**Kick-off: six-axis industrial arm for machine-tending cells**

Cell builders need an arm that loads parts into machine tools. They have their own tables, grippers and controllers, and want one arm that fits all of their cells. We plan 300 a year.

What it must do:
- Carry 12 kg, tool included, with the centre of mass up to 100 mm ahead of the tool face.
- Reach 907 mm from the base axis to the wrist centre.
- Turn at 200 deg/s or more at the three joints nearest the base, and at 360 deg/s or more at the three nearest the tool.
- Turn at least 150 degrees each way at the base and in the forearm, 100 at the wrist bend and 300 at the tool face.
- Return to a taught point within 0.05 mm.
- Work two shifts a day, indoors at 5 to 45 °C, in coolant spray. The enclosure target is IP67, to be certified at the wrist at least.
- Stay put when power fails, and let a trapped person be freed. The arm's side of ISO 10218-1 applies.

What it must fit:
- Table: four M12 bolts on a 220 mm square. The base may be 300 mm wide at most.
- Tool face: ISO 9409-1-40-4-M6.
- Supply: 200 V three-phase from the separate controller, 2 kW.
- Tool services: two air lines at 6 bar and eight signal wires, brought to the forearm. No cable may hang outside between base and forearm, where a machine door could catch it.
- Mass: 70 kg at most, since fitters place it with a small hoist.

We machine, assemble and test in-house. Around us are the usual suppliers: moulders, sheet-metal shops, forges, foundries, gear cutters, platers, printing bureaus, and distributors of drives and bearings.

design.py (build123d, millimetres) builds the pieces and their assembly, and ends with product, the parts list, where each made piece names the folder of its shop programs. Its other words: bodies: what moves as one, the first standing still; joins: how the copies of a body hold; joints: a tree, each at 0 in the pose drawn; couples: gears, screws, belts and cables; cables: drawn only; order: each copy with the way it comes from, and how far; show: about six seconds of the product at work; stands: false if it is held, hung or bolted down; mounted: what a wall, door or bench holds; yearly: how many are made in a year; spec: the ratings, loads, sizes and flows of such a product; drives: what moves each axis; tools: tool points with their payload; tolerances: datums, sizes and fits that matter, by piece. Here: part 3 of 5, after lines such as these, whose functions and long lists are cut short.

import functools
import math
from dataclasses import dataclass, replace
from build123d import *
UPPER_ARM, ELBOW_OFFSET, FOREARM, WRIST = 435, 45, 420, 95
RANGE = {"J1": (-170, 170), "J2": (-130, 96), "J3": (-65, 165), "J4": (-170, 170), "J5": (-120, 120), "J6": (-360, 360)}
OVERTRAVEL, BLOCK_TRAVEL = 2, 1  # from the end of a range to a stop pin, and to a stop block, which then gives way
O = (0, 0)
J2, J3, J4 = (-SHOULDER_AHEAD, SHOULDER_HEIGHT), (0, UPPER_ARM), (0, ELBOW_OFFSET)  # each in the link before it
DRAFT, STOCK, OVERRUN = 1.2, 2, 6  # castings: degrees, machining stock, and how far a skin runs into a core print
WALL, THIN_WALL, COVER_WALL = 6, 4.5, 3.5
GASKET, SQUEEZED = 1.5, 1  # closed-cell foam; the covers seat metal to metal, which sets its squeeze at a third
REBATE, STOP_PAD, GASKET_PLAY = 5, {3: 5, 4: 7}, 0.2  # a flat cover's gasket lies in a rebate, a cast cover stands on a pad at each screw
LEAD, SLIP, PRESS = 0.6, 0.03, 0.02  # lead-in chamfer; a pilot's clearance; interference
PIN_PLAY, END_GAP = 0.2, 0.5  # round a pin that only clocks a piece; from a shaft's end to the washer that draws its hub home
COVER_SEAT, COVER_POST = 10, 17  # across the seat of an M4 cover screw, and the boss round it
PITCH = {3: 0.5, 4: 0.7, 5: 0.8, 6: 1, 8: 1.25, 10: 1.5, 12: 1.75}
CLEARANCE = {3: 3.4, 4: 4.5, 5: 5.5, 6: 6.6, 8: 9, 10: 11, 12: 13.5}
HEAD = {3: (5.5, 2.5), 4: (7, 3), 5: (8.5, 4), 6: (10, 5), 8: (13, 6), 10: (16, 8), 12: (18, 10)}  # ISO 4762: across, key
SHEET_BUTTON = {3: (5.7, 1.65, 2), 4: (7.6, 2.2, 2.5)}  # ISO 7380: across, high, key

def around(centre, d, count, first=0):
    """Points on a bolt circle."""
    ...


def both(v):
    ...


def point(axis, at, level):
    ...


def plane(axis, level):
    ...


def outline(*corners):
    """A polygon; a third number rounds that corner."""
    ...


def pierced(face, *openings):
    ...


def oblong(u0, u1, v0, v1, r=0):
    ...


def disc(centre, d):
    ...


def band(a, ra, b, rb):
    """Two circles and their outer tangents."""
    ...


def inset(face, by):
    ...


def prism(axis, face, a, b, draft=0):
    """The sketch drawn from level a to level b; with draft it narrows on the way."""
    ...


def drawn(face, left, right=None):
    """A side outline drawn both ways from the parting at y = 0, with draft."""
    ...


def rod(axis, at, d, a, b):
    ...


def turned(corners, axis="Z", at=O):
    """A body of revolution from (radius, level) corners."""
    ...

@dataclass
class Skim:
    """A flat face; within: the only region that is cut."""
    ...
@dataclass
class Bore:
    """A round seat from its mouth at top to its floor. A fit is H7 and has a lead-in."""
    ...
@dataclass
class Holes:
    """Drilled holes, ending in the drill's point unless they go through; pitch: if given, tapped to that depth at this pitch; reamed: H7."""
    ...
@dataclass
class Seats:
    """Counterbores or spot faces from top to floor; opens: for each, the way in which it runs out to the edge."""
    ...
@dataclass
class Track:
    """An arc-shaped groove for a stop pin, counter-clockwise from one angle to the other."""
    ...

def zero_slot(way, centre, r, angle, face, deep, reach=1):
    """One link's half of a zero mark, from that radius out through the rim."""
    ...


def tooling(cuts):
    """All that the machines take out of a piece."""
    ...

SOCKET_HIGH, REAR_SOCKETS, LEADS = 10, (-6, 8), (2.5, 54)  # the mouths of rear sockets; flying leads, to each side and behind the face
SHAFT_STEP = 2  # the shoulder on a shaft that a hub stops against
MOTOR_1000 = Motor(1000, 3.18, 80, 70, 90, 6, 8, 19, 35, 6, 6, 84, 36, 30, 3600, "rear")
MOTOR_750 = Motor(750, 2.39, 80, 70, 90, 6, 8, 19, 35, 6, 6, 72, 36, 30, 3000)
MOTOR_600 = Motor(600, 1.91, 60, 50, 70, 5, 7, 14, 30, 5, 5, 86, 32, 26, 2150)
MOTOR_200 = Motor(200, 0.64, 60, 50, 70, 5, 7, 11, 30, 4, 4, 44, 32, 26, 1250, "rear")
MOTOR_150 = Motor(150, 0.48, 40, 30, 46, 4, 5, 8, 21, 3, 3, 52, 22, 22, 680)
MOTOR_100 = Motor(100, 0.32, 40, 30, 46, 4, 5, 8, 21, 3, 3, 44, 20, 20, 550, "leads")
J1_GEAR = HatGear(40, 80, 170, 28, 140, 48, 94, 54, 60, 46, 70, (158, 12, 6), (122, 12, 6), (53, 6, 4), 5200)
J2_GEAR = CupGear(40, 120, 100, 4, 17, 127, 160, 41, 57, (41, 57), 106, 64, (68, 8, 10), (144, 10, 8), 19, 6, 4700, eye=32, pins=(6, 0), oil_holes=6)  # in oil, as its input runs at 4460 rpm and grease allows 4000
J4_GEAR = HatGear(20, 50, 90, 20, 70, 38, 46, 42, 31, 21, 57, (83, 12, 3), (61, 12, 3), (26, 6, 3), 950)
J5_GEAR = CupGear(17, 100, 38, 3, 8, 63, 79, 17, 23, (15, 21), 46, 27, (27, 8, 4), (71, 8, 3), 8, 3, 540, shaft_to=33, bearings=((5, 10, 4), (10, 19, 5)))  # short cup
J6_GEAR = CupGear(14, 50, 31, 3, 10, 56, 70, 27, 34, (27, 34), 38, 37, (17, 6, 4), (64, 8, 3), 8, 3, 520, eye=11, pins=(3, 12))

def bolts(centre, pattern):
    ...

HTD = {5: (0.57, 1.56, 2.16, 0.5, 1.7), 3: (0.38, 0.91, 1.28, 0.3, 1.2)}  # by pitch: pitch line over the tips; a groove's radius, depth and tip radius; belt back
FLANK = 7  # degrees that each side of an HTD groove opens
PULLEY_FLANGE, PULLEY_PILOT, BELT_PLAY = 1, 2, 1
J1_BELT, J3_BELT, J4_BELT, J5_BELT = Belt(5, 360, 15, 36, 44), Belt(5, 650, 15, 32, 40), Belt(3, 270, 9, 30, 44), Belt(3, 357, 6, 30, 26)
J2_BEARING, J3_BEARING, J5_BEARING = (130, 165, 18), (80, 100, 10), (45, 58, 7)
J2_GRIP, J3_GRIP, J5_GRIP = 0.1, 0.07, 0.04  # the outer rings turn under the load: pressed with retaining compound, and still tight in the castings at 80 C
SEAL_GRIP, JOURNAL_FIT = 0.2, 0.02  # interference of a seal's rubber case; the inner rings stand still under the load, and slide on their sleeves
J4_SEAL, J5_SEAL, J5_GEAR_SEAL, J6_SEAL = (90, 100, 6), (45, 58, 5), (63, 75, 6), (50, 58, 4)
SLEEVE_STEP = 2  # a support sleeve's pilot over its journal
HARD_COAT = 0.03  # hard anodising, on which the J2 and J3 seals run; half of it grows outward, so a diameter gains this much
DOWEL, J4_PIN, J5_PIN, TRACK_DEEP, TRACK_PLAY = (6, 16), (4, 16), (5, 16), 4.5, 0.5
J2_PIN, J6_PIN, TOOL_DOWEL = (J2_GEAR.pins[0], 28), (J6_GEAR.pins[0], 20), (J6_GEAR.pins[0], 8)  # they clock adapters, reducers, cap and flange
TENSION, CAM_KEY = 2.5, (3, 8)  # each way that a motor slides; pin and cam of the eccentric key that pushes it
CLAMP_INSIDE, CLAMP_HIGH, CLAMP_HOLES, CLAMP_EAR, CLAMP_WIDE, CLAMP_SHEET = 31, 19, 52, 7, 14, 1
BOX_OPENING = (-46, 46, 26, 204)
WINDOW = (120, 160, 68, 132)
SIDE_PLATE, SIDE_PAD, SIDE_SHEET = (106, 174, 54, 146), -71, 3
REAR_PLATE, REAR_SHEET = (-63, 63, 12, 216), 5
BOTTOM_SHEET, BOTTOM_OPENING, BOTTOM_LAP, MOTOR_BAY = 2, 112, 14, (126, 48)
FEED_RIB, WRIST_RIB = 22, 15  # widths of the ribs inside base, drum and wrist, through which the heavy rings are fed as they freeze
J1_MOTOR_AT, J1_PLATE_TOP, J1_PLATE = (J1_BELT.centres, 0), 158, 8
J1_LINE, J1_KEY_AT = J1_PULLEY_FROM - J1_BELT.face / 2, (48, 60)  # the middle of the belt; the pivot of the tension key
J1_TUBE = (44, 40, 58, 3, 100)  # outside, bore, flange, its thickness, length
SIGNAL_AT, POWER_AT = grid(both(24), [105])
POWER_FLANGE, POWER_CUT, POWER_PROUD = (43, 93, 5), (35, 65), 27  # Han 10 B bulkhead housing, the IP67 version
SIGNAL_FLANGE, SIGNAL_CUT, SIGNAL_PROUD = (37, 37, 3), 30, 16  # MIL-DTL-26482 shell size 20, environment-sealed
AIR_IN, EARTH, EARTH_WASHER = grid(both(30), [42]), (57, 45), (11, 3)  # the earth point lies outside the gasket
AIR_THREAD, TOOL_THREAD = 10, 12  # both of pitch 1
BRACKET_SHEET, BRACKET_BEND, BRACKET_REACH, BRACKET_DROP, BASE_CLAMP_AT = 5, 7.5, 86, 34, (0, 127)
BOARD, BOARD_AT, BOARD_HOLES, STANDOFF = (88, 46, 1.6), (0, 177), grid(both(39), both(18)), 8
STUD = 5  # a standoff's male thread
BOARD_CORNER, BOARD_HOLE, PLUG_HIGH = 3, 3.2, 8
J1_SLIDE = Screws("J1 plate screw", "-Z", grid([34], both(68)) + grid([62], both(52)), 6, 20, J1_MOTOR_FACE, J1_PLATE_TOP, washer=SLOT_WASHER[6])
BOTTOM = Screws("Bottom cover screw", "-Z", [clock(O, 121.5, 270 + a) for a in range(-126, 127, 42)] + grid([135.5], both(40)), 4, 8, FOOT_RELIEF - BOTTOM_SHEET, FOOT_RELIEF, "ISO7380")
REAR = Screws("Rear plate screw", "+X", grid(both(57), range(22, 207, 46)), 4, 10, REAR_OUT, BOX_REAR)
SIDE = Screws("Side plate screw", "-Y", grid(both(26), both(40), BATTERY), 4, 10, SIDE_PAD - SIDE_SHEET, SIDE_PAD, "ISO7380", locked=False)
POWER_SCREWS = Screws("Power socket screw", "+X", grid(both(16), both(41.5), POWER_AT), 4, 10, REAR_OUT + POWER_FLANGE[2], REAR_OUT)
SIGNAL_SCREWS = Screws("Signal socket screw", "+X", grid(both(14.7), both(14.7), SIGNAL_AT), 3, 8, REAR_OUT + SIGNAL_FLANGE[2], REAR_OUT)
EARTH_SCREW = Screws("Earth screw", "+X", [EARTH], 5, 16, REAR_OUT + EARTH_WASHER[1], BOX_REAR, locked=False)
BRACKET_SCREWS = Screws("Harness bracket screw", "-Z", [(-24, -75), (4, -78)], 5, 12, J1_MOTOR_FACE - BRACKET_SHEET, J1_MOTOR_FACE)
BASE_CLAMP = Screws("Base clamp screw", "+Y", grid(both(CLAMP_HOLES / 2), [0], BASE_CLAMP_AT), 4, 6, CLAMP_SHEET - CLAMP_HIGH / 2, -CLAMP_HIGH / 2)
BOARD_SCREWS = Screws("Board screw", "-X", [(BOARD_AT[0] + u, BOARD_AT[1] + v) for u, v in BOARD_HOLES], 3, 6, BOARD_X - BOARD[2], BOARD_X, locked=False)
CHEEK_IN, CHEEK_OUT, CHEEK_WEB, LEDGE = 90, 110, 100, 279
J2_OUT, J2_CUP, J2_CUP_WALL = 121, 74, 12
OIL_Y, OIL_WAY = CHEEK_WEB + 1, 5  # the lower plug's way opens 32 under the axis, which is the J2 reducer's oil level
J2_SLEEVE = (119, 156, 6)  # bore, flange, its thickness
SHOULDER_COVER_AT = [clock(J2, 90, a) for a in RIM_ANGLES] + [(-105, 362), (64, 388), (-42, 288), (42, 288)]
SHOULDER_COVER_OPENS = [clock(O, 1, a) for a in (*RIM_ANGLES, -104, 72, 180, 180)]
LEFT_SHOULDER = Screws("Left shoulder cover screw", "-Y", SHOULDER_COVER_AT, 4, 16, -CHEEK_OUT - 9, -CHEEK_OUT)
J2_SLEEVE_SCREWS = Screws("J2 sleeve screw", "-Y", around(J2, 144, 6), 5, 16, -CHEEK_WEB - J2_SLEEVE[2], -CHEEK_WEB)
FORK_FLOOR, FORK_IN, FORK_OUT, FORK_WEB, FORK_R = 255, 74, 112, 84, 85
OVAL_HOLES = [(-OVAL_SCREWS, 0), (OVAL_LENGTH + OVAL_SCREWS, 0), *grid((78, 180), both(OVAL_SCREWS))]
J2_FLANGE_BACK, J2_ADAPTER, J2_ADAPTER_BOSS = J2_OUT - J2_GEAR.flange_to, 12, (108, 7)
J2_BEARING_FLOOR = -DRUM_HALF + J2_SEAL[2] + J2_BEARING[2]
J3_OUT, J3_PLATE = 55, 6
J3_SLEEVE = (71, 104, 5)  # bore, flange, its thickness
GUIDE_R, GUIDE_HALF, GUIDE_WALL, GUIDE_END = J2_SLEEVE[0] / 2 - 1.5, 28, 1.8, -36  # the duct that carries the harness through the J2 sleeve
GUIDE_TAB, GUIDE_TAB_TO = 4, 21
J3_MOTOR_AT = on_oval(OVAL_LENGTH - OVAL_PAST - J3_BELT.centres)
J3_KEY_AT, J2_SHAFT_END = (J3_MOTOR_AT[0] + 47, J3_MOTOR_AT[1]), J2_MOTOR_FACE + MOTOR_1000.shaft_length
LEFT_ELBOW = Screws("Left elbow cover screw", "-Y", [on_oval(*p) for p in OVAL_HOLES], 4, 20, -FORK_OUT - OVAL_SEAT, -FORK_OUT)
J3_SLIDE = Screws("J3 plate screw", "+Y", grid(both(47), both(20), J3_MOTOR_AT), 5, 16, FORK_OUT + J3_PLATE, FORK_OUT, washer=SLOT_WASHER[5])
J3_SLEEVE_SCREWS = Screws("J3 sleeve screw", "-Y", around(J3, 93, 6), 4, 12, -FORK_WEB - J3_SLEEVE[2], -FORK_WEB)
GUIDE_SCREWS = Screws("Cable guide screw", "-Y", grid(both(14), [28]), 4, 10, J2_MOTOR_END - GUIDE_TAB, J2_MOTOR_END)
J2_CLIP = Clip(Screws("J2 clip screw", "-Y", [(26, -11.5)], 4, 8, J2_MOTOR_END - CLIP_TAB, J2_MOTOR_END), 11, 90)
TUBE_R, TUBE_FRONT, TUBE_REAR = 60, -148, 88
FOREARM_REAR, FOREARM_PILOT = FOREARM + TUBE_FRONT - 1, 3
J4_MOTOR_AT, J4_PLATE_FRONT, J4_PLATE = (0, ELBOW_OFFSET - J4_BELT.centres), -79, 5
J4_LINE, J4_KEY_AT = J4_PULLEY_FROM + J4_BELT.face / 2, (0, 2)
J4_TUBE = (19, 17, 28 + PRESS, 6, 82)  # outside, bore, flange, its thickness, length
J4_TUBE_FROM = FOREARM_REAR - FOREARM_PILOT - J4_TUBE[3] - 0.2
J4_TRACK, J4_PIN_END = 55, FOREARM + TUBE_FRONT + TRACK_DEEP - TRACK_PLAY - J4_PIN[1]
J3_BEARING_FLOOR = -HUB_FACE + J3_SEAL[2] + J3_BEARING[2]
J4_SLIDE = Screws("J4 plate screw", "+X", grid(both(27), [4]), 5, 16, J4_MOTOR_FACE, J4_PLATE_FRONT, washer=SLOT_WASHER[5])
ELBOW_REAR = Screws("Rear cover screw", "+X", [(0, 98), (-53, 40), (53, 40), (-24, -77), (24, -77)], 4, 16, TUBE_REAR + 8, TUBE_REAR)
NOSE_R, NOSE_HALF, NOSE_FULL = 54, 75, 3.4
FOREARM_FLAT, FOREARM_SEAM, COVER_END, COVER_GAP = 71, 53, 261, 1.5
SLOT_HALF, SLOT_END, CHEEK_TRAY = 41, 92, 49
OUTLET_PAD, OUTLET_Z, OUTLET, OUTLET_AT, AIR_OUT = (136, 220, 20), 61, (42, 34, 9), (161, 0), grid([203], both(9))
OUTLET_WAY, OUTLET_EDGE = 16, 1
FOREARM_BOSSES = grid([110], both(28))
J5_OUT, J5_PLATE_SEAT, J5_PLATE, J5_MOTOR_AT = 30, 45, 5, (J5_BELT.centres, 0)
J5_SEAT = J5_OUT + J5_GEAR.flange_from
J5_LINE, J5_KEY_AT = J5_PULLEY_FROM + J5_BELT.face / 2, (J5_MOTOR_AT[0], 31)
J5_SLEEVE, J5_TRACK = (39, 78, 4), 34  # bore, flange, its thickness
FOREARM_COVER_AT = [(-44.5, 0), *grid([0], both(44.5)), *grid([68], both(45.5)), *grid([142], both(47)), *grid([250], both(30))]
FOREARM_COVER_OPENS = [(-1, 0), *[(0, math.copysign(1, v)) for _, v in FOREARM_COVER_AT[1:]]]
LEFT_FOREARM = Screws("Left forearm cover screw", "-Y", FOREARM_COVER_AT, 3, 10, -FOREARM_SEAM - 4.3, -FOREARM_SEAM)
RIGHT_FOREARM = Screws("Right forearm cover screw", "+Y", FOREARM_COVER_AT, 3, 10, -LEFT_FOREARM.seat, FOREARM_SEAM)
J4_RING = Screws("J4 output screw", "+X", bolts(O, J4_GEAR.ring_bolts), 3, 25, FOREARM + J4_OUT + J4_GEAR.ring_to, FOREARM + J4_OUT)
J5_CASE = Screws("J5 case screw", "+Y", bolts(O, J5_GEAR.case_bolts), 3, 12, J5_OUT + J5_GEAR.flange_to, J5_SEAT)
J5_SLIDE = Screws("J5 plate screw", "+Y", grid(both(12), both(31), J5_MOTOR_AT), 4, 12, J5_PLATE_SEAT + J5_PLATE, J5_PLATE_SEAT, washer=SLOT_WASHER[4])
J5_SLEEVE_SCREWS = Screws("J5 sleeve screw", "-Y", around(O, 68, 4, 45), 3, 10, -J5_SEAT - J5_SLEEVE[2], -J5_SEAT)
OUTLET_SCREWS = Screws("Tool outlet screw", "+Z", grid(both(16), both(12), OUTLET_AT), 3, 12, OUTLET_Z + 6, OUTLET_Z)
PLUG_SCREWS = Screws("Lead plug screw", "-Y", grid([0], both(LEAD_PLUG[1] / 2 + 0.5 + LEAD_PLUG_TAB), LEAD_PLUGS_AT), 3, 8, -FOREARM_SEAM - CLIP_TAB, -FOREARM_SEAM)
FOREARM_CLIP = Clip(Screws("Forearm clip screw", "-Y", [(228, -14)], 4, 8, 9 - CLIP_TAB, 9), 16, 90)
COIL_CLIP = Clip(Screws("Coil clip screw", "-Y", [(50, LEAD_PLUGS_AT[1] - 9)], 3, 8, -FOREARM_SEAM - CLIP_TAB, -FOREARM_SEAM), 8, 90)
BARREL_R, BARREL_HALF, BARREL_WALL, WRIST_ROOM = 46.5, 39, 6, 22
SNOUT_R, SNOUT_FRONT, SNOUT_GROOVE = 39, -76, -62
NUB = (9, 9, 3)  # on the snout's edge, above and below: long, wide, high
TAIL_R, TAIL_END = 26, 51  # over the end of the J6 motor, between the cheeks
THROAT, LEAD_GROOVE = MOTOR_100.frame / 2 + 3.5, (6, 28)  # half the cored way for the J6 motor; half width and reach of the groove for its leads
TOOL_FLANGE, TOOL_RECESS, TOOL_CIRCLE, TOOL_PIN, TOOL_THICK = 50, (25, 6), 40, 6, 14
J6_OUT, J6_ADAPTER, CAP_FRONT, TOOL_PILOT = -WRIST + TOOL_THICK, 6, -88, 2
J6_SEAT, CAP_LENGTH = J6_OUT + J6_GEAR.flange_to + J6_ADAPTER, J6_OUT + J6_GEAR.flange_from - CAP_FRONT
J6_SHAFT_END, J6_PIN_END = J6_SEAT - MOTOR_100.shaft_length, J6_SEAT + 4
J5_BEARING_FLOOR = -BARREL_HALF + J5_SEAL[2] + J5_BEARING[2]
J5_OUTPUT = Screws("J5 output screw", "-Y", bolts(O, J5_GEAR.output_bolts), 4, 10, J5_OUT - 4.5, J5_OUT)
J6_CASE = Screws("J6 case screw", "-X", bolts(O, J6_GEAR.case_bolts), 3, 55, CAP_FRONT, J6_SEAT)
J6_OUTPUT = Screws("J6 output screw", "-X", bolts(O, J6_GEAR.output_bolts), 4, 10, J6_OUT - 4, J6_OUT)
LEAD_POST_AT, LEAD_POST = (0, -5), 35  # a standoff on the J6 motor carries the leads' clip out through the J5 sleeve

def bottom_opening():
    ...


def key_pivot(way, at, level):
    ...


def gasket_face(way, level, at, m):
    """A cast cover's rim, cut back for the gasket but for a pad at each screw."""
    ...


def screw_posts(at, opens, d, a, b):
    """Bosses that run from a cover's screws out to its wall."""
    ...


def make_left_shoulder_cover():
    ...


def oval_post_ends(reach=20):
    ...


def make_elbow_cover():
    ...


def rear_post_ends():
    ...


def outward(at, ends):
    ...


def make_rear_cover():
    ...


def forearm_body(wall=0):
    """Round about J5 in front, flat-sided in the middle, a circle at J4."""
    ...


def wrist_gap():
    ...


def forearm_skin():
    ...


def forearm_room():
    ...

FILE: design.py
def forearm_cuts():
    seam = oblong(-FOREARM, COVER_END + COVER_GAP, -FOREARM, FOREARM)
    x = J5_MOTOR_AT[0]
    return [
        Skim("seat of the right cover", "+Y", FOREARM_SEAM, seam),
        Bore("seat of the J5 reducer", "+Y", O, J5_GEAR.flange + 0.6, FOREARM_SEAM, J5_SEAT),
        Bore("J5 reducer pilot", "+Y", O, J5_GEAR.nose, J5_SEAT, SLOT_HALF - 1, True),
        Skim("seat of the J5 motor plate", "+Y", J5_PLATE_SEAT, oblong(x - 28, x + 28, -40, 40, 6)),
        J5_CASE.tapped(through=J5_SEAT - SLOT_HALF),
        J5_SLIDE.tapped(through=8),
        key_pivot("+Y", J5_KEY_AT, J5_PLATE_SEAT),
        RIGHT_FOREARM.tapped(),
        Skim("seat of the left cover", "-Y", -FOREARM_SEAM, seam),
        Bore("seat of the sleeve", "-Y", O, J5_SLEEVE[1] + 1, -FOREARM_SEAM, -J5_SEAT),
        Bore("pilot of the sleeve", "-Y", O, J5_BEARING[0] + SLEEVE_STEP, -J5_SEAT, 1 - SLOT_HALF, True),
        J5_SLEEVE_SCREWS.tapped(through=J5_SEAT - SLOT_HALF),
        Holes("J5 stop pin", "-Y", [(J5_TRACK, 0)], J5_PIN[0] + SLIP, -J5_SEAT, J5_SEAT - SLOT_HALF, True, reamed=True),
        LEFT_FOREARM.tapped(),
        PLUG_SCREWS.tapped(),
        COIL_CLIP.screws.tapped(),
        FOREARM_CLIP.screws.spot_faces(16),
        FOREARM_CLIP.screws.tapped(),
        Skim("rear face", "+X", FOREARM_REAR),
        Bore("J4 output pilot", "+X", O, J4_GEAR.ring, FOREARM_REAR, J4_RING.joint, True),
        Bore("seat of the cable tube", "+X", O, J4_TUBE[2] - 2 * PRESS, J4_RING.joint, J4_TUBE_FROM, True),
        Holes("cable way", "+X", [O], 20, J4_TUBE_FROM, 6, True),
        zero_slot("+X", O, TUBE_R, 0, FOREARM_REAR, 6),
        J4_RING.tapped(),
        Holes("J4 stop pin", "+X", [(0, -J4_TRACK)], J4_PIN[0] + SLIP, FOREARM_REAR, FOREARM_REAR - J4_PIN_END, reamed=True),
        Skim("pad of the tool outlet", "+Z", OUTLET_Z, oblong(OUTLET_PAD[0] - 20, OUTLET_PAD[1] + 20, -2 * OUTLET_PAD[2], 2 * OUTLET_PAD[2])),
        Holes("way for the tool cable", "+Z", [OUTLET_AT], OUTLET_WAY, OUTLET_Z, 12, True),
        OUTLET_SCREWS.tapped(),
        Holes("M10 x 1 air ports", "+Z", AIR_OUT, AIR_THREAD, OUTLET_Z, 7, True, 1),
        zero_slot("+Z", O, SLOT_HALF + 4, 0, NOSE_R, 5, -1.5),
    ]


def make_forearm():
    with BuildPart() as forearm:
        add(forearm_skin())
        add(wrist_gap(), mode=Mode.SUBTRACT)
        add(forearm_room(), mode=Mode.SUBTRACT)
        add(tooling(forearm_cuts()), mode=Mode.SUBTRACT)
    return forearm.part


def forearm_shell(wall=0):
    rim = STOCK - FOREARM_SEAM + bool(wall)
    with BuildPart() as shell:
        add(forearm_body(wall))
        add(prism("Y", oblong(-FOREARM, COVER_END - wall, -FOREARM, FOREARM), rim, -2 * FOREARM_FLAT, 2), mode=Mode.INTERSECT)
    return shell.part


@functools.cache
def forearm_cover_skin():
    with BuildPart() as skin:
        add(forearm_shell())
        add([turned([(0, 3 - FOREARM_FLAT), (6, 3 - FOREARM_FLAT), (5, -FOREARM_FLAT - 1), (0, -FOREARM_FLAT - 1)], "Y", p) for p in FOREARM_BOSSES])
        rim, seat = STOCK - FOREARM_SEAM, LEFT_FOREARM.seat - 0.6
        add([turned([(0, rim), (4.8, rim), (4.3, seat), (0, seat)], "Y", p) for p in FOREARM_COVER_AT[:-2]])  # ears under the screw heads
    return skin.part


@functools.cache
def forearm_cover_room():
    with BuildPart() as room:
        add(forearm_shell(3.5))
        add(screw_posts(FOREARM_COVER_AT, FOREARM_COVER_OPENS, 12, -SLOT_HALF, -2 * FOREARM_FLAT), mode=Mode.SUBTRACT)
        add([rod("Y", p, 10, 8 - FOREARM_FLAT, -FOREARM_FLAT) for p in FOREARM_BOSSES], mode=Mode.SUBTRACT)
    return room.part


def forearm_cover_cuts():
    return [
        *gasket_face("+Y", -FOREARM_SEAM, FOREARM_COVER_AT, LEFT_FOREARM.m),
        LEFT_FOREARM.seats(6, 20, FOREARM_COVER_OPENS),
        LEFT_FOREARM.clear(),
        Holes("M4 for the user's fittings", "-Y", FOREARM_BOSSES, 4, -FOREARM_FLAT - 1, 5, False, PITCH[4]),
    ]


@functools.cache
def make_forearm_cover():
    with BuildPart() as cover:
        add(forearm_cover_skin())
        add(forearm_cover_room(), mode=Mode.SUBTRACT)
        add(tooling(forearm_cover_cuts()), mode=Mode.SUBTRACT)
    return cover.part


@functools.cache
def wrist_housing_skin():
    front = SNOUT_FRONT - OVERRUN
    with BuildPart() as skin:
        add(drawn(disc(O, 2 * BARREL_R), BARREL_HALF + STOCK))
        add(turned([(0, front), (SNOUT_R, front), (SNOUT_R, SNOUT_GROOVE - 2), (SNOUT_R - 1, SNOUT_GROOVE), (SNOUT_R, SNOUT_GROOVE + 2), (SNOUT_R, -10), (0, -10)], "X"))
        add(turned([(0, 10), (TAIL_R, 10), (TAIL_R, TAIL_END - 0.6, 6), (0, TAIL_END)], "X"))
        long, wide, high = NUB
        add(drawn(oblong(front + 1, SNOUT_FRONT + long, -SNOUT_R - high, SNOUT_R + high, 1.5), wide / 2))
    return skin.part


@functools.cache
def wrist_housing_room():
    inner, end = BARREL_R - BARREL_WALL, TAIL_END - THIN_WALL - 0.5
    with BuildPart() as room:
        add(turned([(0, -BARREL_HALF - OVERRUN), (J5_BEARING[1] / 2 - 3, -BARREL_HALF - OVERRUN), (J5_BEARING[1] / 2 - 3, -WRIST_ROOM - 1), (inner, -WRIST_ROOM - 1, 5), (inner, WRIST_ROOM + 0.5, 5), (0, WRIST_ROOM + 0.5)], "Y"))
        add(prism("Y", oblong(J6_SEAT, J6_SEAT + 14, -BARREL_R, BARREL_R), -WRIST_ROOM - 1, BARREL_HALF), mode=Mode.SUBTRACT)
        add(prism("Y", oblong(*both(WRIST_RIB / 2), -BARREL_R, WRIST_RIB - BARREL_R, 3), -WRIST_ROOM - 1, BARREL_HALF), mode=Mode.SUBTRACT)  # feeds the bearing's ring
        add(prism("X", oblong(-THROAT, THROAT - 1, -THROAT, THROAT, 5), J6_SEAT - 4, 0))
        add(prism("X", oblong(-LEAD_GROOVE[1], 0, *both(LEAD_GROOVE[0]), 3), J6_SEAT - 4, 0))
        add(turned([(0, 0), (TAIL_R - THIN_WALL, 0), (TAIL_R - THIN_WALL, end, 3), (0, end)], "X"))
        add(rod("X", O, J6_GEAR.flange - 2 * STOCK, SNOUT_FRONT - 10, J6_SEAT - STOCK))
    return room.part


def wrist_housing_cuts():
    free = RANGE["J5"][1] + OVERTRAVEL
    return [
        Skim("right face", "+Y", BARREL_HALF),
        Bore("J5 reducer seal seat", "+Y", O, J5_GEAR_SEAL[1], BARREL_HALF, BARREL_HALF - J5_GEAR_SEAL[2], True),
        Bore("room for the reducer's nose", "+Y", O, J5_GEAR.nose + 2, BARREL_HALF - J5_GEAR_SEAL[2], J5_OUT + 2),
        zero_slot("+Y", O, BARREL_R - 2, 0, BARREL_HALF, 6),
        Bore("J5 output pilot", "+Y", O, J5_GEAR.output, J5_OUT + 2, J5_OUT, True),
        Skim("left face", "-Y", -BARREL_HALF),
        Bore("J5 bearing and seal seat", "-Y", O, J5_BEARING[1] - J5_GRIP, -BARREL_HALF, J5_BEARING_FLOOR, True),
        Track("J5 stop track", "-Y", O, J5_TRACK, J5_PIN[0] + 2 * TRACK_PLAY, (-free, free), -BARREL_HALF, TRACK_DEEP - BARREL_HALF),
        J5_OUTPUT.seats(8, 8),
        J5_OUTPUT.clear(),
        Skim("front face", "-X", SNOUT_FRONT),
        Bore("J6 reducer pilot", "-X", O, J6_GEAR.flange, SNOUT_FRONT, J6_SEAT, True),
        J6_CASE.tapped(),
        Holes("pin of the J6 drive", "-X", [J6_GEAR.pin_at], J6_PIN[0] + PIN_PLAY, J6_SEAT, J6_PIN_END - J6_SEAT + 0.5),
        zero_slot("-X", O, SNOUT_R + 2, 0, SNOUT_FRONT, NUB[0]),  # the tool flange's pin hole is its other half
    ]


def make_wrist_housing():
    with BuildPart() as housing:
        add(wrist_housing_skin())
        add(wrist_housing_room(), mode=Mode.SUBTRACT)
        add(tooling(wrist_housing_cuts()), mode=Mode.SUBTRACT)
    return housing.part


# ================================================================ turned pieces
# A section is a list of (radius, z) corners, from the bore out along the lower face and back along the upper one.
def section(corners):
    return Plane.XZ * outline(*corners)


def sleeve_section(sleeve, bearing, web, reach, coat=0):
    """Its greased journal slides through the seal into the bearing, at whatever depth the reducer has set. Pilot and journal leave room for the coat."""
    bore, flange, thick = sleeve[0] / 2, sleeve[1] / 2, sleeve[2]
    pilot, journal, mouth = (bearing[0] + SLEEVE_STEP - SLIP - coat) / 2, (bearing[0] - JOURNAL_FIT - coat) / 2, 1.5
    return [(bore, mouth - thick), (bore + mouth, -thick), (flange - LEAD, -thick), (flange, LEAD - thick), (flange, 0), (pilot, 0), (pilot, web - LEAD), (pilot - LEAD, web), (journal, web + 0.4),
            (journal, reach - 1.5), (journal - LEAD, reach), (bore + mouth, reach), (bore, reach - mouth)]


J2_SLEEVE_SECTION = sleeve_section(J2_SLEEVE, J2_BEARING, CHEEK_WEB - CHEEK_IN, CHEEK_WEB + J2_BEARING_FLOOR, HARD_COAT)
J3_SLEEVE_SECTION = sleeve_section(J3_SLEEVE, J3_BEARING, FORK_WEB - FORK_IN, FORK_WEB + J3_BEARING_FLOOR, HARD_COAT)
J5_SLEEVE_SECTION = sleeve_section(J5_SLEEVE, J5_BEARING, J5_SEAT - SLOT_HALF, J5_SEAT + J5_BEARING_FLOOR)


def flange_holes(screws, centre, way, top):
    """Clearance holes for a pattern, about a turned piece's own axis."""
    return Holes(f"clearance for the {screws.name}s", way, [(u - centre[0], v - centre[1]) for u, v in screws.at], CLEARANCE[screws.m], top, abs(screws.seat - screws.joint), True)

def sleeve_holes(screws, centre, thick):
    """Clearance holes, and between them two threads in which its own screws jack it out."""
    holes = flange_holes(screws, centre, "-Z", -thick)
    (u, v), count = holes.at[0], len(holes.at)
    jacks = around(O, 2 * math.hypot(u, v), 2, math.degrees(math.atan2(v, u)) + 180 / count)
    return [holes, Holes(f"M{screws.m} jacking threads", "-Z", jacks, screws.m, -thick, thick, True, PITCH[screws.m])]


J2_SLEEVE_CUTS, J3_SLEEVE_CUTS = sleeve_holes(J2_SLEEVE_SCREWS, J2, J2_SLEEVE[2]), sleeve_holes(J3_SLEEVE_SCREWS, J3, J3_SLEEVE[2])
J5_SLEEVE_CUTS = [*sleeve_holes(J5_SLEEVE_SCREWS, O, J5_SLEEVE[2]), Holes("steadies the stop pin", "-Z", [(J5_TRACK, 0)], J5_PIN[0] + SLIP, -J5_SLEEVE[2], J5_SLEEVE[2], True, reamed=True)]


def _ring(corners, cuts=()):
    with BuildPart() as ring:
        revolve(section(corners), Axis.Z)
        if cuts:
            add(tooling(cuts), mode=Mode.SUBTRACT)
    return ring.part


def make_j2_sleeve():
    return _ring(J2_SLEEVE_SECTION, J2_SLEEVE_CUTS)


def make_j3_sleeve():
    return _ring(J3_SLEEVE_SECTION, J3_SLEEVE_CUTS)


def make_j5_sleeve():
    return _ring(J5_SLEEVE_SECTION, J5_SLEEVE_CUTS)


def adapter_section(motor, gear, thick, boss=None):
    """From the motor's face at z = 0 to the reducer's flange."""
    bore, rim, recess = motor.pilot / 2, (gear.flange - SLIP) / 2, gear.spigot / 2
    step = boss[1] if boss else 0
    top = step + thick
    floor = top - (gear.length - gear.flange_to) - 0.5
    under = [(boss[0] / 2 - LEAD, 0), (boss[0] / 2, LEAD), (boss[0] / 2, step)] if boss else []
    return [(bore, LEAD), (bore + LEAD, 0), *under, (rim - LEAD, step), (rim, step + LEAD), (rim, top - LEAD), (rim - LEAD, top), (recess + LEAD, top), (recess, top - LEAD), (recess, floor), (bore, floor)]


def adapter_cuts(motor, gear, thick, step=0):
    wall = step + thick - (gear.length - gear.flange_to) - 0.5 if motor.circle < gear.spigot else thick
    return [Holes("clearance for the case screws", "-Z", bolts(O, gear.case_bolts), CLEARANCE[gear.case_bolts[2]], step, thick, True),
            Holes(f"M{motor.m} for the motor", "-Z", motor.holes(), motor.m, 0, wall, True, PITCH[motor.m]),
            Holes("pin", "-Z", [gear.pin_at], gear.pins[0] - PRESS, step, thick, True, reamed=True)]


J2_ADAPTER_SECTION, J2_ADAPTER_CUTS = adapter_section(MOTOR_1000, J2_GEAR, J2_ADAPTER, J2_ADAPTER_BOSS), adapter_cuts(MOTOR_1000, J2_GEAR, J2_ADAPTER, J2_ADAPTER_BOSS[1])
J6_ADAPTER_SECTION, J6_ADAPTER_CUTS = adapter_section(MOTOR_100, J6_GEAR, J6_ADAPTER), adapter_cuts(MOTOR_100, J6_GEAR, J6_ADAPTER)


def make_j2_adapter():
    return _ring(J2_ADAPTER_SECTION, J2_ADAPTER_CUTS)


def make_j6_adapter():
    return _ring(J6_ADAPTER_SECTION, J6_ADAPTER_CUTS)


def tube_section(tube):
    outside, bore, flange, thick, length = tube
    return [(bore / 2, 0.8), (bore / 2 + 0.8, 0), (flange / 2, 0), (flange / 2, thick), (outside / 2, thick), (outside / 2, length - 0.3), (outside / 2 - 0.3, length), (bore / 2 + 0.6, length), (bore / 2, length - 0.6)]


def make_j1_cable_tube():
    return _ring(tube_section(J1_TUBE))


def make_j4_cable_tube():
    return _ring(tube_section(J4_TUBE))


def tool_flange_section():
    """From the reducer's output face at z = 0 to the tool face."""
    rim, recess, pilot, floor = (TOOL_FLANGE - PRESS) / 2, TOOL_RECESS[0] / 2, J6_GEAR.output / 2, TOOL_THICK - TOOL_RECESS[1]
    return [(0, 0), (pilot, 0), (pilot, LEAD - TOOL_PILOT), (pilot + LEAD, -TOOL_PILOT), (rim - LEAD, -TOOL_PILOT), (rim, LEAD - TOOL_PILOT), (rim, TOOL_THICK - LEAD), (rim - LEAD, TOOL_THICK),
            (recess + LEAD, TOOL_THICK), (recess, TOOL_THICK - LEAD), (recess, floor), (0, floor)]


TOOL_FLANGE_CUTS = [
    Seats("seats for the output screws", "+Z", J6_OUTPUT.at, 7.4, TOOL_THICK - TOOL_RECESS[1] + 0.01, J6_OUT - J6_OUTPUT.seat),
    flange_holes(J6_OUTPUT, O, "+Z", J6_OUT - J6_OUTPUT.seat),
    Holes("M6 for the tool", "+Z", around(O, TOOL_CIRCLE, 4, 45), 6, TOOL_THICK, 9, False, PITCH[6]),
    Holes("pin hole", "+Z", [(0, TOOL_CIRCLE / 2)], TOOL_PIN, TOOL_THICK, 7, reamed=True),
]
TOOL_DOWEL_HOLE = Holes("dowel to the reducer", "-Z", [(-J6_GEAR.pins[1], 0)], TOOL_DOWEL[0] - PRESS, 0, TOOL_DOWEL[1] / 2, reamed=True)


def make_tool_flange():
    return _ring(tool_flange_section(), [*TOOL_FLANGE_CUTS, TOOL_DOWEL_HOLE])


def wrist_cap_section():
    """From the reducer's flange, which it clamps, at z = 0 to its face."""
    top, nose, seal, rim = CAP_LENGTH, J6_GEAR.nose / 2 + 0.2, J6_SEAL[1] / 2, (J6_GEAR.flange - SLIP) / 2
    return [(nose, LEAD), (nose + LEAD, 0), (rim - 0.3, 0), (rim, 0.3), (rim, top - 0.3), (rim - 0.3, top), (seal + 0.3, top), (seal, top - 0.3), (seal, top - J6_SEAL[2]), (nose, top - J6_SEAL[2])]


WRIST_CAP_CUTS = [Holes("clearance for the case screws", "+Z", J6_CASE.at, CLEARANCE[3], CAP_LENGTH, CAP_LENGTH, True), Holes("pin of the J6 drive", "-Z", [J6_GEAR.pin_at], J6_PIN[0] + PIN_PLAY, 0, 4)]


def make_wrist_cap():
    return _ring(wrist_cap_section(), WRIST_CAP_CUTS)


def toothed(belt, teeth):
    """The outline of an HTD pulley: round-bottomed grooves that open outward, with a radius at each tip."""
    _, r, depth, edge, _ = HTD[belt.pitch]
    tip = belt.tip(teeth) / 2
    with BuildSketch() as wheel:
        Circle(tip)
        with PolarLocations(tip - depth + r, teeth):
            add(band(O, r, (depth, 0), r + depth * math.sin(math.radians(FLANK))), mode=Mode.SUBTRACT)
        fillet([v for v in wheel.vertices() if math.isclose(math.hypot(v.X, v.Y), tip, abs_tol=0.001)], edge)
    return wheel.face()


def hollow_pulley_section(belt, gear):
    """Its recess at z = 0 takes the end of a reducer's hollow input shaft."""
    tip, top, bore, pilot = belt.tip(belt.driven) / 2, belt.face, gear.hollow / 2, gear.shaft / 2
    return [(bore, PULLEY_PILOT), (pilot, PULLEY_PILOT), (pilot, LEAD), (pilot + LEAD, 0), (tip - 0.3, 0), (tip, 0.3), (tip, top - 0.3), (tip - 0.3, top), (bore + 0.3, top), (bore, top - 0.3)]


def hollow_pulley_holes(belt, gear):
    return Holes("clearance for the pulley screws", "+Z", bolts(O, gear.shaft_bolts), CLEARANCE[gear.shaft_bolts[2]], belt.face, belt.face - PULLEY_PILOT, True)


def _hollow_pulley(belt, gear):
    with BuildPart() as pulley:
        revolve(section(hollow_pulley_section(belt, gear)), Axis.Z)
        extrude(pierced(disc(O, belt.tip(belt.driven) + 2), toothed(belt, belt.driven)), belt.face, (0, 0, 1), mode=Mode.SUBTRACT)
        add(hollow_pulley_holes(belt, gear).solids(), mode=Mode.SUBTRACT)
    return pulley.part


def make_j1_input_pulley():
    return _hollow_pulley(J1_BELT, J1_GEAR)


def make_j4_input_pulley():
    return _hollow_pulley(J4_BELT, J4_GEAR)


# ================================================================ printed piece
def make_j2_cable_guide():
    """It lies on the J2 motor and turns with it, so that the harness touches neither the motor nor the standing sleeve."""
    floor, mouth = MOTOR_1000.frame / 2 + 0.2, GUIDE_SCREWS.seat
    with BuildPart() as guide:
        for wall, mode in ((0, Mode.ADD), (GUIDE_WALL, Mode.SUBTRACT)):
            with BuildSketch(plane("Y", GUIDE_END)) as duct:
                Circle(GUIDE_R - wall)
                add(oblong(wall - GUIDE_HALF, GUIDE_HALF - wall, floor + wall, 2 * GUIDE_R), mode=Mode.INTERSECT)
                fillet(duct.vertices(), 3 - wall)
            extrude(amount=GUIDE_END - mouth, mode=mode)
        chamfer([e for end in guide.faces().filter_by(Axis.Y) for wire in end.inner_wires() for e in wire.edges()], 0.8)
        add(prism("Y", pierced(outline((-20, floor + 0.5), (-20, GUIDE_TAB_TO, 6), (20, GUIDE_TAB_TO, 6), (20, floor + 0.5)), *clearances(GUIDE_SCREWS)), GUIDE_SCREWS.joint, mouth))
    return guide.part


# ================================================================ plates, gaskets and the board
@dataclass
class Plate:
    """A laser-cut flat, with the holes that are drilled and tapped in it afterwards."""
    flat: Face
    thick: float
    tapped: list = ()


def clearances(screws, centre=O):
    return [disc((u - centre[0], v - centre[1]), CLEARANCE[screws.m]) for u, v in screws.at]


def threaded(note, at, m, thick, pitch=0):
    return Holes(note, "+Z", at, m, thick, thick, True, pitch or PITCH[m])


def motor_plate(shape, thick, motor, centre, slide, way, pivot, runs_out=0):
    """About the motor's axis. Its slots let the motor move along the belt; an eccentric key, turned in the cross slot, sets and holds the tension until the screws are tight."""
    slot = lambda p, r, way, back, on: band((p[0] - centre[0] - back * way[0], p[1] - centre[1] - back * way[1]), r, (p[0] - centre[0] + on * way[0], p[1] - centre[1] + on * way[1]), r)
    slots = [slot(p, CLEARANCE[slide.m] / 2, way, TENSION, TENSION) for p in slide.at] + [slot(pivot, CAM_KEY[1] / 2 + 0.1, way[::-1], TENSION, TENSION + runs_out)]
    return Plate(pierced(shape, disc(O, motor.pilot + 0.4), *slots), thick, [threaded(f"M{motor.m} for the motor", motor.holes(), motor.m, thick)])


def mirrored(*half):
    """An outline that is symmetric about the first axis, from its lower half."""
    return outline(*half, *((u, -v, *r) for u, v, *r in half[::-1]))


J1_MOTOR_PLATE = motor_plate(mirrored((-45, -34, 4), (-57, -60, 4), (-57, -77, 6), (-31, -77, 6), (-5, -59, 6), (4, -43, 6), (43, -43, 8)), J1_PLATE, MOTOR_750, J1_MOTOR_AT, J1_SLIDE, (1, 0), J1_KEY_AT)
J3_MOTOR_PLATE = motor_plate(oblong(-55, 55, -33, 33, 6), J3_PLATE, MOTOR_600, J3_MOTOR_AT, J3_SLIDE, (0, 1), J3_KEY_AT, 10)
J4_MOTOR_PLATE = motor_plate(outline((-31, -31, 9), (31, -31, 9), (34, 48, 4), (-34, 48, 4)), J4_PLATE, MOTOR_200, J4_MOTOR_AT, J4_SLIDE, (0, 1), J4_KEY_AT)
J5_MOTOR_PLATE = motor_plate(oblong(-23, 23, -38, 38, 5), J5_PLATE, MOTOR_150, J5_MOTOR_AT, J5_SLIDE, (1, 0), J5_KEY_AT, 10)

OUTLET_SHAPE = oblong(-OUTLET[0] / 2, OUTLET[0] / 2, -OUTLET[1] / 2, OUTLET[1] / 2, 5)
BOTTOM_COVER = Plate(pierced(inset(bottom_opening(), -BOTTOM_LAP), *clearances(BOTTOM)), BOTTOM_SHEET)
SIDE_COVER = Plate(pierced(oblong(*SIDE_PLATE, 6), *clearances(SIDE)), SIDE_SHEET)
SIGNAL_OPENING, POWER_OPENING = disc(O, SIGNAL_CUT), oblong(*both(POWER_CUT[0] / 2), *both(POWER_CUT[1] / 2), 2.5)
CONNECTOR_PLATE = Plate(
    pierced(oblong(*REAR_PLATE, 6), *clearances(REAR), *clearances(EARTH_SCREW), Pos(SIGNAL_AT) * SIGNAL_OPENING, Pos(POWER_AT) * POWER_OPENING), REAR_SHEET,
    [threaded("M3 for the standoffs and the signal socket", BOARD_SCREWS.at + SIGNAL_SCREWS.at, 3, REAR_SHEET), threaded("M4 for the power socket", POWER_SCREWS.at, 4, REAR_SHEET),
     threaded("M10 x 1 air inlets", AIR_IN, AIR_THREAD, REAR_SHEET, 1)])


def _plate(p):
    with BuildPart() as plate:
        extrude(p.flat, p.thick, (0, 0, 1))
        if p.tapped:
            add(tooling(p.tapped), mode=Mode.SUBTRACT)
    return plate.part


def make_j1_motor_plate():
    return _plate(J1_MOTOR_PLATE)


def make_j3_motor_plate():
    return _plate(J3_MOTOR_PLATE)


def make_j4_motor_plate():
    return _plate(J4_MOTOR_PLATE)


def make_j5_motor_plate():
    return _plate(J5_MOTOR_PLATE)


def make_bottom_cover():
    return _plate(BOTTOM_COVER)


def make_side_plate():
    return _plate(SIDE_COVER)


def make_connector_plate():
    return _plate(CONNECTOR_PLATE)


def _ring_gasket(opening):
    """In the rebate round an opening."""
    return _plate(Plate(pierced(inset(opening, GASKET_PLAY - REBATE), opening), GASKET))


def _rim_gasket(cover, axis, level, at, opens, m):
    """The rim of a cast cover, laid flat, with a notch for each stop pad."""
    rim = max((f for f in cover.faces().filter_by(GeomType.PLANE) if abs(f.center().dot(point(axis, O, 1)) - level) < 0.01), key=lambda f: f.area)
    r = STOP_PAD[m] / 2 + GASKET_PLAY
    notches = [band((u, v), r, (u + COVER_POST * du, v + COVER_POST * dv), r) for (u, v), (du, dv) in zip(at, opens)]
    return _plate(Plate(pierced(plane(axis, level).to_local_coords(rim), *notches), GASKET))


def make_bottom_gasket():
    return _ring_gasket(bottom_opening())


def make_connector_gasket():
    return _ring_gasket(oblong(*BOX_OPENING, 8))


def make_side_gasket():
    return _ring_gasket(oblong(*WINDOW, 6))


def make_outlet_gasket():
    return _ring_gasket(disc(O, OUTLET_WAY))


def make_shoulder_gasket():
    return _rim_gasket(make_left_shoulder_cover(), "Y", -CHEEK_OUT - SQUEEZED, SHOULDER_COVER_AT, SHOULDER_COVER_OPENS, LEFT_SHOULDER.m)


def make_elbow_gasket():
    return _rim_gasket(make_elbow_cover(), "Z", SQUEEZED, OVAL_HOLES, outward(OVAL_HOLES, oval_post_ends()), LEFT_ELBOW.m)


def make_rear_gasket():
    return _rim_gasket(make_rear_cover(), "X", TUBE_REAR + SQUEEZED, ELBOW_REAR.at, outward(ELBOW_REAR.at, rear_post_ends()), ELBOW_REAR.m)


def make_forearm_gasket():
    return _rim_gasket(make_forearm_cover(), "Y", -FOREARM_SEAM - SQUEEZED, FOREARM_COVER_AT, FOREARM_COVER_OPENS, LEFT_FOREARM.m)


def bracket_plan(end):
    """The harness bracket from above, about the J1 axis; its corner is cut away for the J1 motor."""
    half, narrow = CLAMP_HOLES / 2 + CLAMP_EAR, BRACKET_SCREWS.at[1][0] + 8
    return pierced(outline((-half, -BRACKET_REACH, 6), (narrow, -BRACKET_REACH, 6), (narrow, -52, 10), (half, -30, 10), (half, end), (-half, end)), *clearances(BRACKET_SCREWS))


BRACKET_CUTS = [Holes("M4 for the clamp", "+Y", [(u, v - BRACKET_SCREWS.joint) for u, v in BASE_CLAMP.at], BASE_CLAMP.m, BASE_CLAMP.joint, BRACKET_SHEET, True, PITCH[BASE_CLAMP.m])]


def make_harness_bracket():
    face, t = BASE_CLAMP.joint, BRACKET_SHEET
    with BuildPart() as bracket:
        side = outline((-BRACKET_REACH - t, 0), (-BRACKET_REACH - t, -t), (face - t, -t, BRACKET_BEND), (face - t, -BRACKET_DROP), (face, -BRACKET_DROP), (face, 0, BRACKET_BEND + t))
        extrude(Plane.YZ * side, CLAMP_HOLES, both=True)
        add(prism("Z", bracket_plan(0), t, -BRACKET_DROP - t), mode=Mode.INTERSECT)
        add(tooling(BRACKET_CUTS), mode=Mode.SUBTRACT)
    return bracket.part


def make_harness_clamp():
    half, foot, t = CLAMP_INSIDE / 2, CLAMP_HOLES / 2 + CLAMP_EAR, CLAMP_SHEET
    side = [(half, CLAMP_HIGH, t), (half, 0, 2 * t), (foot, 0), (foot, t), (half + t, t, t), (half + t, CLAMP_HIGH + t, 2 * t)]
    with BuildPart() as clamp:
        extrude(Plane.XZ * outline(*side, *((-u, *rest) for u, *rest in side[::-1])), CLAMP_WIDE / 2, both=True)
        with GridLocations(CLAMP_HOLES, 0, 2, 1):
            Hole(CLEARANCE[4] / 2)
    return clamp.part


OUTLET_CUTS = [
    Seats("seats for the outlet screws", "+Z", [(u - OUTLET_AT[0], v) for u, v in OUTLET_SCREWS.at], 6, OUTLET[2] + 0.01, OUTLET_SCREWS.seat - OUTLET_Z),
    flange_holes(OUTLET_SCREWS, OUTLET_AT, "+Z", OUTLET_SCREWS.seat - OUTLET_Z),
    threaded("M12 x 1 for the tool socket", [O], TOOL_THREAD, OUTLET[2], 1),
]
OUTLET_REBATE = Bore("rebate for the gasket", "-Z", O, OUTLET_WAY + 2 * REBATE, 0, SQUEEZED)


def make_tool_outlet():
    with BuildPart() as outlet:
        extrude(OUTLET_SHAPE, OUTLET[2])
        chamfer(outlet.faces().sort_by(Axis.Z)[-1].edges(), OUTLET_EDGE)
        add(tooling([*OUTLET_CUTS, OUTLET_REBATE]), mode=Mode.SUBTRACT)
    return outlet.part


def make_service_board():
    with BuildPart() as board:
        with BuildSketch():
            RectangleRounded(BOARD[0], BOARD[1], BOARD_CORNER)
            with Locations(BOARD_HOLES):
                Circle(BOARD_HOLE / 2, mode=Mode.SUBTRACT)
        extrude(amount=BOARD[2])
    return board.part


# ================================================================ bought parts
GAP, SHAFT_FIT = 0.05, 0.01  # between the parts of a unit that run on each other; h6 on a keyed shaft
KEY_PLAY, KEY_SLIDE = 0.2, 0.02  # over a key, and beside it


def hex_socket(key, top, depth):
    return prism("Z", outline(*around(O, key / math.cos(math.pi / 6), 6)), top - depth, top)


@functools.cache
def _screw(standard, m, length):
    r, tip = m / 2, min(0.12 * m, 0.6)
    if standard == "ISO7380":
        across, high, key = SHEET_BUTTON[m]
        head = [(across / 2, 0), (across / 2, 0.15 * high), (0.45 * across, 0.4 * high), (0.2 * across, high)]
    else:
        (across, key), high = HEAD[m], m
        head = [(across / 2, 0), (across / 2, 0.9 * high), (across / 2 - 0.085 * m, high)]
    with BuildPart() as fastener:
        revolve(section([(0, -length), (r - tip, -length), (r, tip - length), (r, 0), *head, (0, high)]), Axis.Z)
        add(hex_socket(key, high, 0.55 * high), mode=Mode.SUBTRACT)
    return fastener.part


def screw(pattern):
    plain, (across, thick) = _screw(pattern.standard, pattern.m, pattern.length), pattern.washer
    if not thick:
        return plain
    with BuildPart() as fastener:
        add(Pos(0, 0, thick) * plain)
        extrude(disc(O, across), thick)
    return fastener.part


def set_screw(m, length):
    tip = min(0.12 * m, 0.6)
    with BuildPart() as fastener:
        revolve(section([(0, -length), (m / 2 - tip, -length), (m / 2, tip - length), (m / 2, 0), (0, 0)]), Axis.Z)
        add(hex_socket(m / 2, 0, 0.39 * m), mode=Mode.SUBTRACT)
    return fastener.part


def dowel(size):
    r, length, end = size[0] / 2, size[1], size[0] / 10
    return _ring([(0, 0), (r - end, 0), (r, end), (r, length - end), (r - end, length), (0, length)])


def _motor_body(m, top, length, narrower=0):
    """A square length of motor, with grooves down its corners for the screws."""
    groove = HEAD[m.m][0] / 2 + 0.5
    with BuildSketch() as square:
        RectangleRounded(m.frame - narrower, m.frame - narrower, m.frame / 10)
        add([band(p, groove, (2 * p[0], 2 * p[1]), groove) for p in m.holes()], mode=Mode.SUBTRACT)
    return prism("Z", square.face(), top, top - length)


def _motor_socket(m, k):
    x, y, z = m.sockets[k]
    if m.exit == "rear":
        return prism("X", oblong(y - 6, y + 6, z - SOCKET_HIGH / 2, 1 - m.length, 1), x - 14, x)
    if m.exit == "leads":
        return rod("X", (y, z), 2 * LEADS[0] - 0.5, m.frame / 2 - 1, x)
    half = round(m.frame / 10)
    return prism("X", oblong(-1.4 * half, 1.4 * half, z - half + 0.2, z + half - 0.2, 1), m.frame / 2 - 3, x)


def _magnets(m):
    """Radius of the rotor, and where it begins and ends."""
    return round(0.27 * m.frame), -m.flange - 4, 4 - m.stator


def stator(m, *tapped):
    r, front, back = _magnets(m)
    shaft, neck = m.shaft / 2 + GAP, m.shaft / 2 + SHAFT_STEP + GAP
    with BuildPart() as case:
        with BuildSketch():
            RectangleRounded(m.frame, m.frame, m.frame / 10)
            with Locations(m.holes()):
                Circle(CLEARANCE[m.m] / 2, mode=Mode.SUBTRACT)
        extrude(amount=-m.flange)
        extrude(disc(O, m.pilot - SLIP), m.frame / 20)
        add(_motor_body(m, -m.flange, m.stator - m.flange))
        if m.exit == "side":
            add(_motor_socket(m, 0))
        if tapped:
            add(tooling(tapped), mode=Mode.SUBTRACT)
        bore = [(0, m.frame), (neck, m.frame), (neck, front + GAP), (r + 0.5, front + GAP), (r + 0.5, back - GAP), (shaft, back - GAP), (shaft, -m.stator), (0, -m.stator)]
        revolve(section(bore), Axis.Z, mode=Mode.SUBTRACT)
    return case.part


def keyway_top(shaft, key):
    """DIN 6885 keyway in a hub, from the axis."""
    return shaft / 2 + {3: 1.4, 4: 1.8, 5: 2.3, 6: 2.8}[key]


def keyed_bore(shaft, key, a, b):
    return [rod("Z", O, shaft, a, b), prism("Z", oblong(0, keyway_top(shaft, key), *both(key / 2)), a, b)]


def shaft_key(shaft, key, shoulder, tip):
    """DIN 6885 key between a shaft's shoulder and its tip."""
    return prism("X", oblong(*both((key - KEY_SLIDE) / 2), shoulder + 0.7, tip - 0.7, key / 2 - 0.1), shaft / 2 - key / 2, keyway_top(shaft, key) - KEY_PLAY)


def shaft_end(m, tip):
    return Holes("for the shaft screw", "+Z", [O], m, tip, 2.5 * m, False, PITCH[m])


def rotor(m):
    r, front, back = _magnets(m)
    shaft, neck, tip, tail = (m.shaft - SHAFT_FIT) / 2, m.shaft / 2 + SHAFT_STEP, m.shaft_length, m.encoder / 2 - m.length
    with BuildPart() as spindle:
        revolve(section([(0, tail), (shaft, tail), (shaft, back), (r, back), (r, front), (neck, front), (neck, m.shoulder), (shaft, m.shoulder), (shaft, tip - LEAD), (shaft - LEAD, tip), (0, tip)]), Axis.Z)
        add(shaft_key(m.shaft, m.key, m.shoulder, tip))
        add(shaft_end(m.end_thread, tip).solids(), mode=Mode.SUBTRACT)
    return spindle.part


def brake(m):
    with BuildPart() as case:
        add(_motor_body(m, -m.stator, m.brake))
        add(rod("Z", O, m.shaft + 1, 0, -m.stator - m.brake), mode=Mode.SUBTRACT)
        if m.exit == "leads":
            add([_motor_socket(m, k) for k in (0, 1)])
    return case.part


def encoder(m, *tapped):
    top, r = -m.stator - m.brake, m.circle / 2 - HEAD[m.m][0] / 2 - 0.5
    with BuildPart() as cap:
        revolve(section([(0, top - m.encoder), (r, top - m.encoder, 3), (r, top), (m.shaft / 2 + 0.5, top), (m.shaft / 2 + 0.5, top - m.encoder / 2 - 1), (0, top - m.encoder / 2 - 1)]), Axis.Z)
        for k in {"side": [1], "rear": [0, 1], "leads": []}[m.exit]:
            add(_motor_socket(m, k))
        if tapped:
            add(tooling(tapped), mode=Mode.SUBTRACT)
    return cap.part


J2_CAP_HOLES = Holes("for the cable guide and the clip", "-Z", [(u, -v) for u, v in GUIDE_SCREWS.at + J2_CLIP.screws.at], GUIDE_SCREWS.m, -MOTOR_1000.length, 8, True, PITCH[GUIDE_SCREWS.m])
J6_POST_HOLE = Holes("for the standoff", "+X", [(LEAD_POST_AT[1], J6_SEAT - LEAD_POST_AT[0])], 3, MOTOR_100.frame / 2, STUD + 1, True, PITCH[3])
CUP_WALL, SIZE_TO_RADIUS = 0.8, 1.27  # a strain wave gear's size is its pitch diameter in tenths of an inch


def _cup(g):
    """Radius of the flexspline, and of the crossed roller race."""
    cup = g.size * SIZE_TO_RADIUS
    return cup, 0.6 * max(cup, g.output / 2) + 0.2 * g.nose


def _input_bearings(g):
    """Where they begin, and their sizes."""
    return list(zip((g.hub + CUP_WALL - g.bearings[0][2], g.length - g.bearings[1][2]), g.bearings))


def _tapped_ring(pattern, way, top, depth):
    return Holes("", way, bolts(O, pattern), pattern[2], top, depth, True)


def _wave_cam(r, low, high):
    with BuildPart() as cam:
        with BuildSketch(Plane.XY.offset(low)):
            Ellipse(r, 0.97 * r)
        extrude(amount=high - low)
    return cam.part


def cup_flexspline(g):
    (cup, race), out, floor, mouth = _cup(g), (g.output - SLIP) / 2, g.hub + CUP_WALL, g.teeth[1]
    with BuildPart() as output:
        revolve(section([(0, 0), (out - 0.3, 0), (out, 0.3), (out, g.proud + 1.5), (race, g.proud + 1.5), (race, g.hub), (cup, g.hub), (cup, mouth), (cup - CUP_WALL, mouth), (cup - CUP_WALL, floor), (0, floor)]), Axis.Z)
        add(_tapped_ring(g.output_bolts, "-Z", 0, g.hub - 1.5).solids(), mode=Mode.SUBTRACT)
        if g.bearings:
            z, size = _input_bearings(g)[0]
            add(rod("Z", O, size[1] - 1, z - 1, floor), mode=Mode.SUBTRACT)
            add(Pos(0, 0, z) * bearing_ring(size, True))
        else:
            Hole(g.eye / 2)
        if g.pins[1]:
            add(rod("Z", (g.pins[1], 0), g.pins[0] + SLIP, 0, TOOL_DOWEL[1] / 2 + 0.5), mode=Mode.SUBTRACT)
    return output.part


def cup_circular_spline(g):
    (cup, race), (first, last) = _cup(g), g.teeth
    out, nose, flange, spigot = g.output / 2 + GAP, (g.nose - SLIP) / 2, (g.flange - SLIP) / 2, (g.spigot - SLIP) / 2
    neck = g.bearings[1][1] / 2 - 0.5 if g.bearings else g.shaft + GAP
    with BuildPart() as case:
        revolve(section([(out, g.proud), (nose - LEAD, g.proud), (nose, g.proud + LEAD), (nose, g.flange_from), (flange, g.flange_from), (flange, g.flange_to), (spigot, g.flange_to), (spigot, g.length), (neck, g.length),
                         (neck, last + GAP), (cup + GAP, last + GAP), (cup + GAP, first), (cup + 1, first), (cup + 1, g.hub + GAP), (race + GAP, g.hub + GAP), (race + GAP, g.proud + 1.5 - GAP), (out, g.proud + 1.5 - GAP)]), Axis.Z)
        with Locations(bolts(O, g.case_bolts)):
            Hole(CLEARANCE[g.case_bolts[2]] / 2)
        if g.bearings:
            z, size = _input_bearings(g)[1]
            add(Pos(0, 0, z) * bearing_ring(size, True))
        if g.pins[0]:
            with Locations(g.pin_at):
                Hole((g.pins[0] + PIN_PLAY) / 2)
        for k in range(g.oil_holes):
            add(Rot(0, 0, 360 * (k + 0.25) / g.oil_holes) * rod("X", (0, J2_OUT - OIL_Y), OIL_WAY - 1, cup, nose + 1), mode=Mode.SUBTRACT)
    return case.part


def direct_wave_generator(g, motor, face):
    """Its hub is drawn against the shoulder of the motor's shaft; the motor's face lies so far from the output face."""
    hub = face - motor.shaft_length - END_GAP, face - motor.shoulder
    with BuildPart() as generator:
        add(_wave_cam(_cup(g)[0] - CUP_WALL - GAP, *g.teeth))
        add(rod("Z", O, 2 * g.shaft, *hub))
        add(keyed_bore(g.shaft, g.key, *hub), mode=Mode.SUBTRACT)
    return generator.part


def shafted_wave_generator(g, screws):
    """On an input shaft of its own, between two ball bearings that take the belt's pull."""
    (front, small), (back, large) = _input_bearings(g)
    shaft, shoulder = (g.shaft - SHAFT_FIT) / 2, g.length + END_GAP
    with BuildPart() as generator:
        revolve(section([(0, front), (small[0] / 2 + 0.3, front), (small[0] / 2 + 0.3, g.hub + 2), (large[0] / 2 + 0.3, g.hub + 3), (large[0] / 2 + 0.3, shoulder), (shaft, shoulder), (shaft, g.shaft_to - LEAD), (shaft - LEAD, g.shaft_to), (0, g.shaft_to)]), Axis.Z)
        add(_wave_cam(_cup(g)[0] - CUP_WALL - GAP, *g.teeth))
        add([Pos(0, 0, z) * bearing_ring(size, False) for z, size in _input_bearings(g)])
        add(shaft_key(g.shaft, g.key, shoulder, g.shaft_to))
        add(shaft_end(screws.m, g.shaft_to).solids(), mode=Mode.SUBTRACT)
    return generator.part


HAT_PLATE, HAT_RACE = 5, 2.5


@functools.cache
def hat_flexspline(g):
    cup, ring, race, teeth = g.size * SIZE_TO_RADIUS, (g.ring - SLIP) / 2, g.spline / 2 + HAT_RACE + GAP, g.spline_to - 4
    with BuildPart() as output:
        revolve(section([(g.hollow / 2, 0), (ring - 0.3, 0), (ring, 0.3), (ring, g.ring_to - LEAD), (ring - LEAD, g.ring_to), (g.spline / 2 + GAP, g.ring_to), (g.spline / 2 + GAP, g.ring_to - 3), (race, g.ring_to - 3), (race, HAT_PLATE), (cup, HAT_PLATE),
                         (cup, teeth), (cup - CUP_WALL, teeth), (cup - CUP_WALL, HAT_PLATE), (g.shaft / 2 + GAP, HAT_PLATE), (g.shaft / 2 + GAP, 2), (g.hollow / 2, 2)]), Axis.Z)
        with Locations(bolts(O, g.ring_bolts)):
            Hole(CLEARANCE[g.ring_bolts[2]] / 2)
    return output.part


@functools.cache
def hat_circular_spline(g):
    cup, spline, race, teeth = g.size * SIZE_TO_RADIUS + GAP, (g.spline - SLIP) / 2, g.spline / 2 + HAT_RACE, g.spline_to - 4 + GAP
    with BuildPart() as case:
        revolve(section([(cup, HAT_PLATE + GAP), (race, HAT_PLATE + GAP), (race, g.ring_to - 3 - GAP), (spline, g.ring_to - 3 - GAP), (spline, g.spline_to - LEAD), (spline - LEAD, g.spline_to), (g.boss / 2, g.spline_to), (g.boss / 2, g.boss_to),
                         (g.shaft / 2 + GAP, g.boss_to), (g.shaft / 2 + GAP, teeth), (cup, teeth)]), Axis.Z)
        add(_tapped_ring(g.spline_bolts, "+Z", g.spline_to, hat_thread(g)).solids(), mode=Mode.SUBTRACT)
    return case.part


def hat_thread(g):
    return 8 + 1.5 * g.spline_bolts[2]

@functools.cache
def hat_wave_generator(g):
    teeth, shaft = g.spline_to - 4, (g.shaft - SLIP) / 2
    with BuildPart() as generator:
        revolve(section([(0, 2 + GAP), (shaft, 2 + GAP), (shaft, g.shaft_to - 0.3), (shaft - 0.3, g.shaft_to), (0, g.shaft_to)]), Axis.Z)
        add(_wave_cam(g.size * SIZE_TO_RADIUS - CUP_WALL - GAP, teeth - g.size * 0.4, teeth))
        Hole(g.hollow / 2)
        add(_tapped_ring(g.shaft_bolts, "+Z", g.shaft_to, 3 * g.shaft_bolts[2]).solids(), mode=Mode.SUBTRACT)
    return generator.part


def bearing_ring(size, outer):
    """One ring of a deep-groove bearing; the balls are drawn as a bead on the inner one."""
    bore, outside, width = size[0] / 2, size[1] / 2, size[2]
    middle, ball = (bore + outside) / 2, 0.28 * (outside - bore)
    with BuildPart() as ring:
        low, high = (middle + 0.6 * ball, outside) if outer else (bore, middle - 0.6 * ball)
        revolve(section([(low, 0, 0.3), (high, 0, 0.3), (high, width, 0.3), (low, width, 0.3)]), Axis.Z)
        with Locations((0, 0, width / 2)):
            Torus(middle, ball + 0.02 * outer, mode=Mode.SUBTRACT if outer else Mode.ADD)
    return ring.part
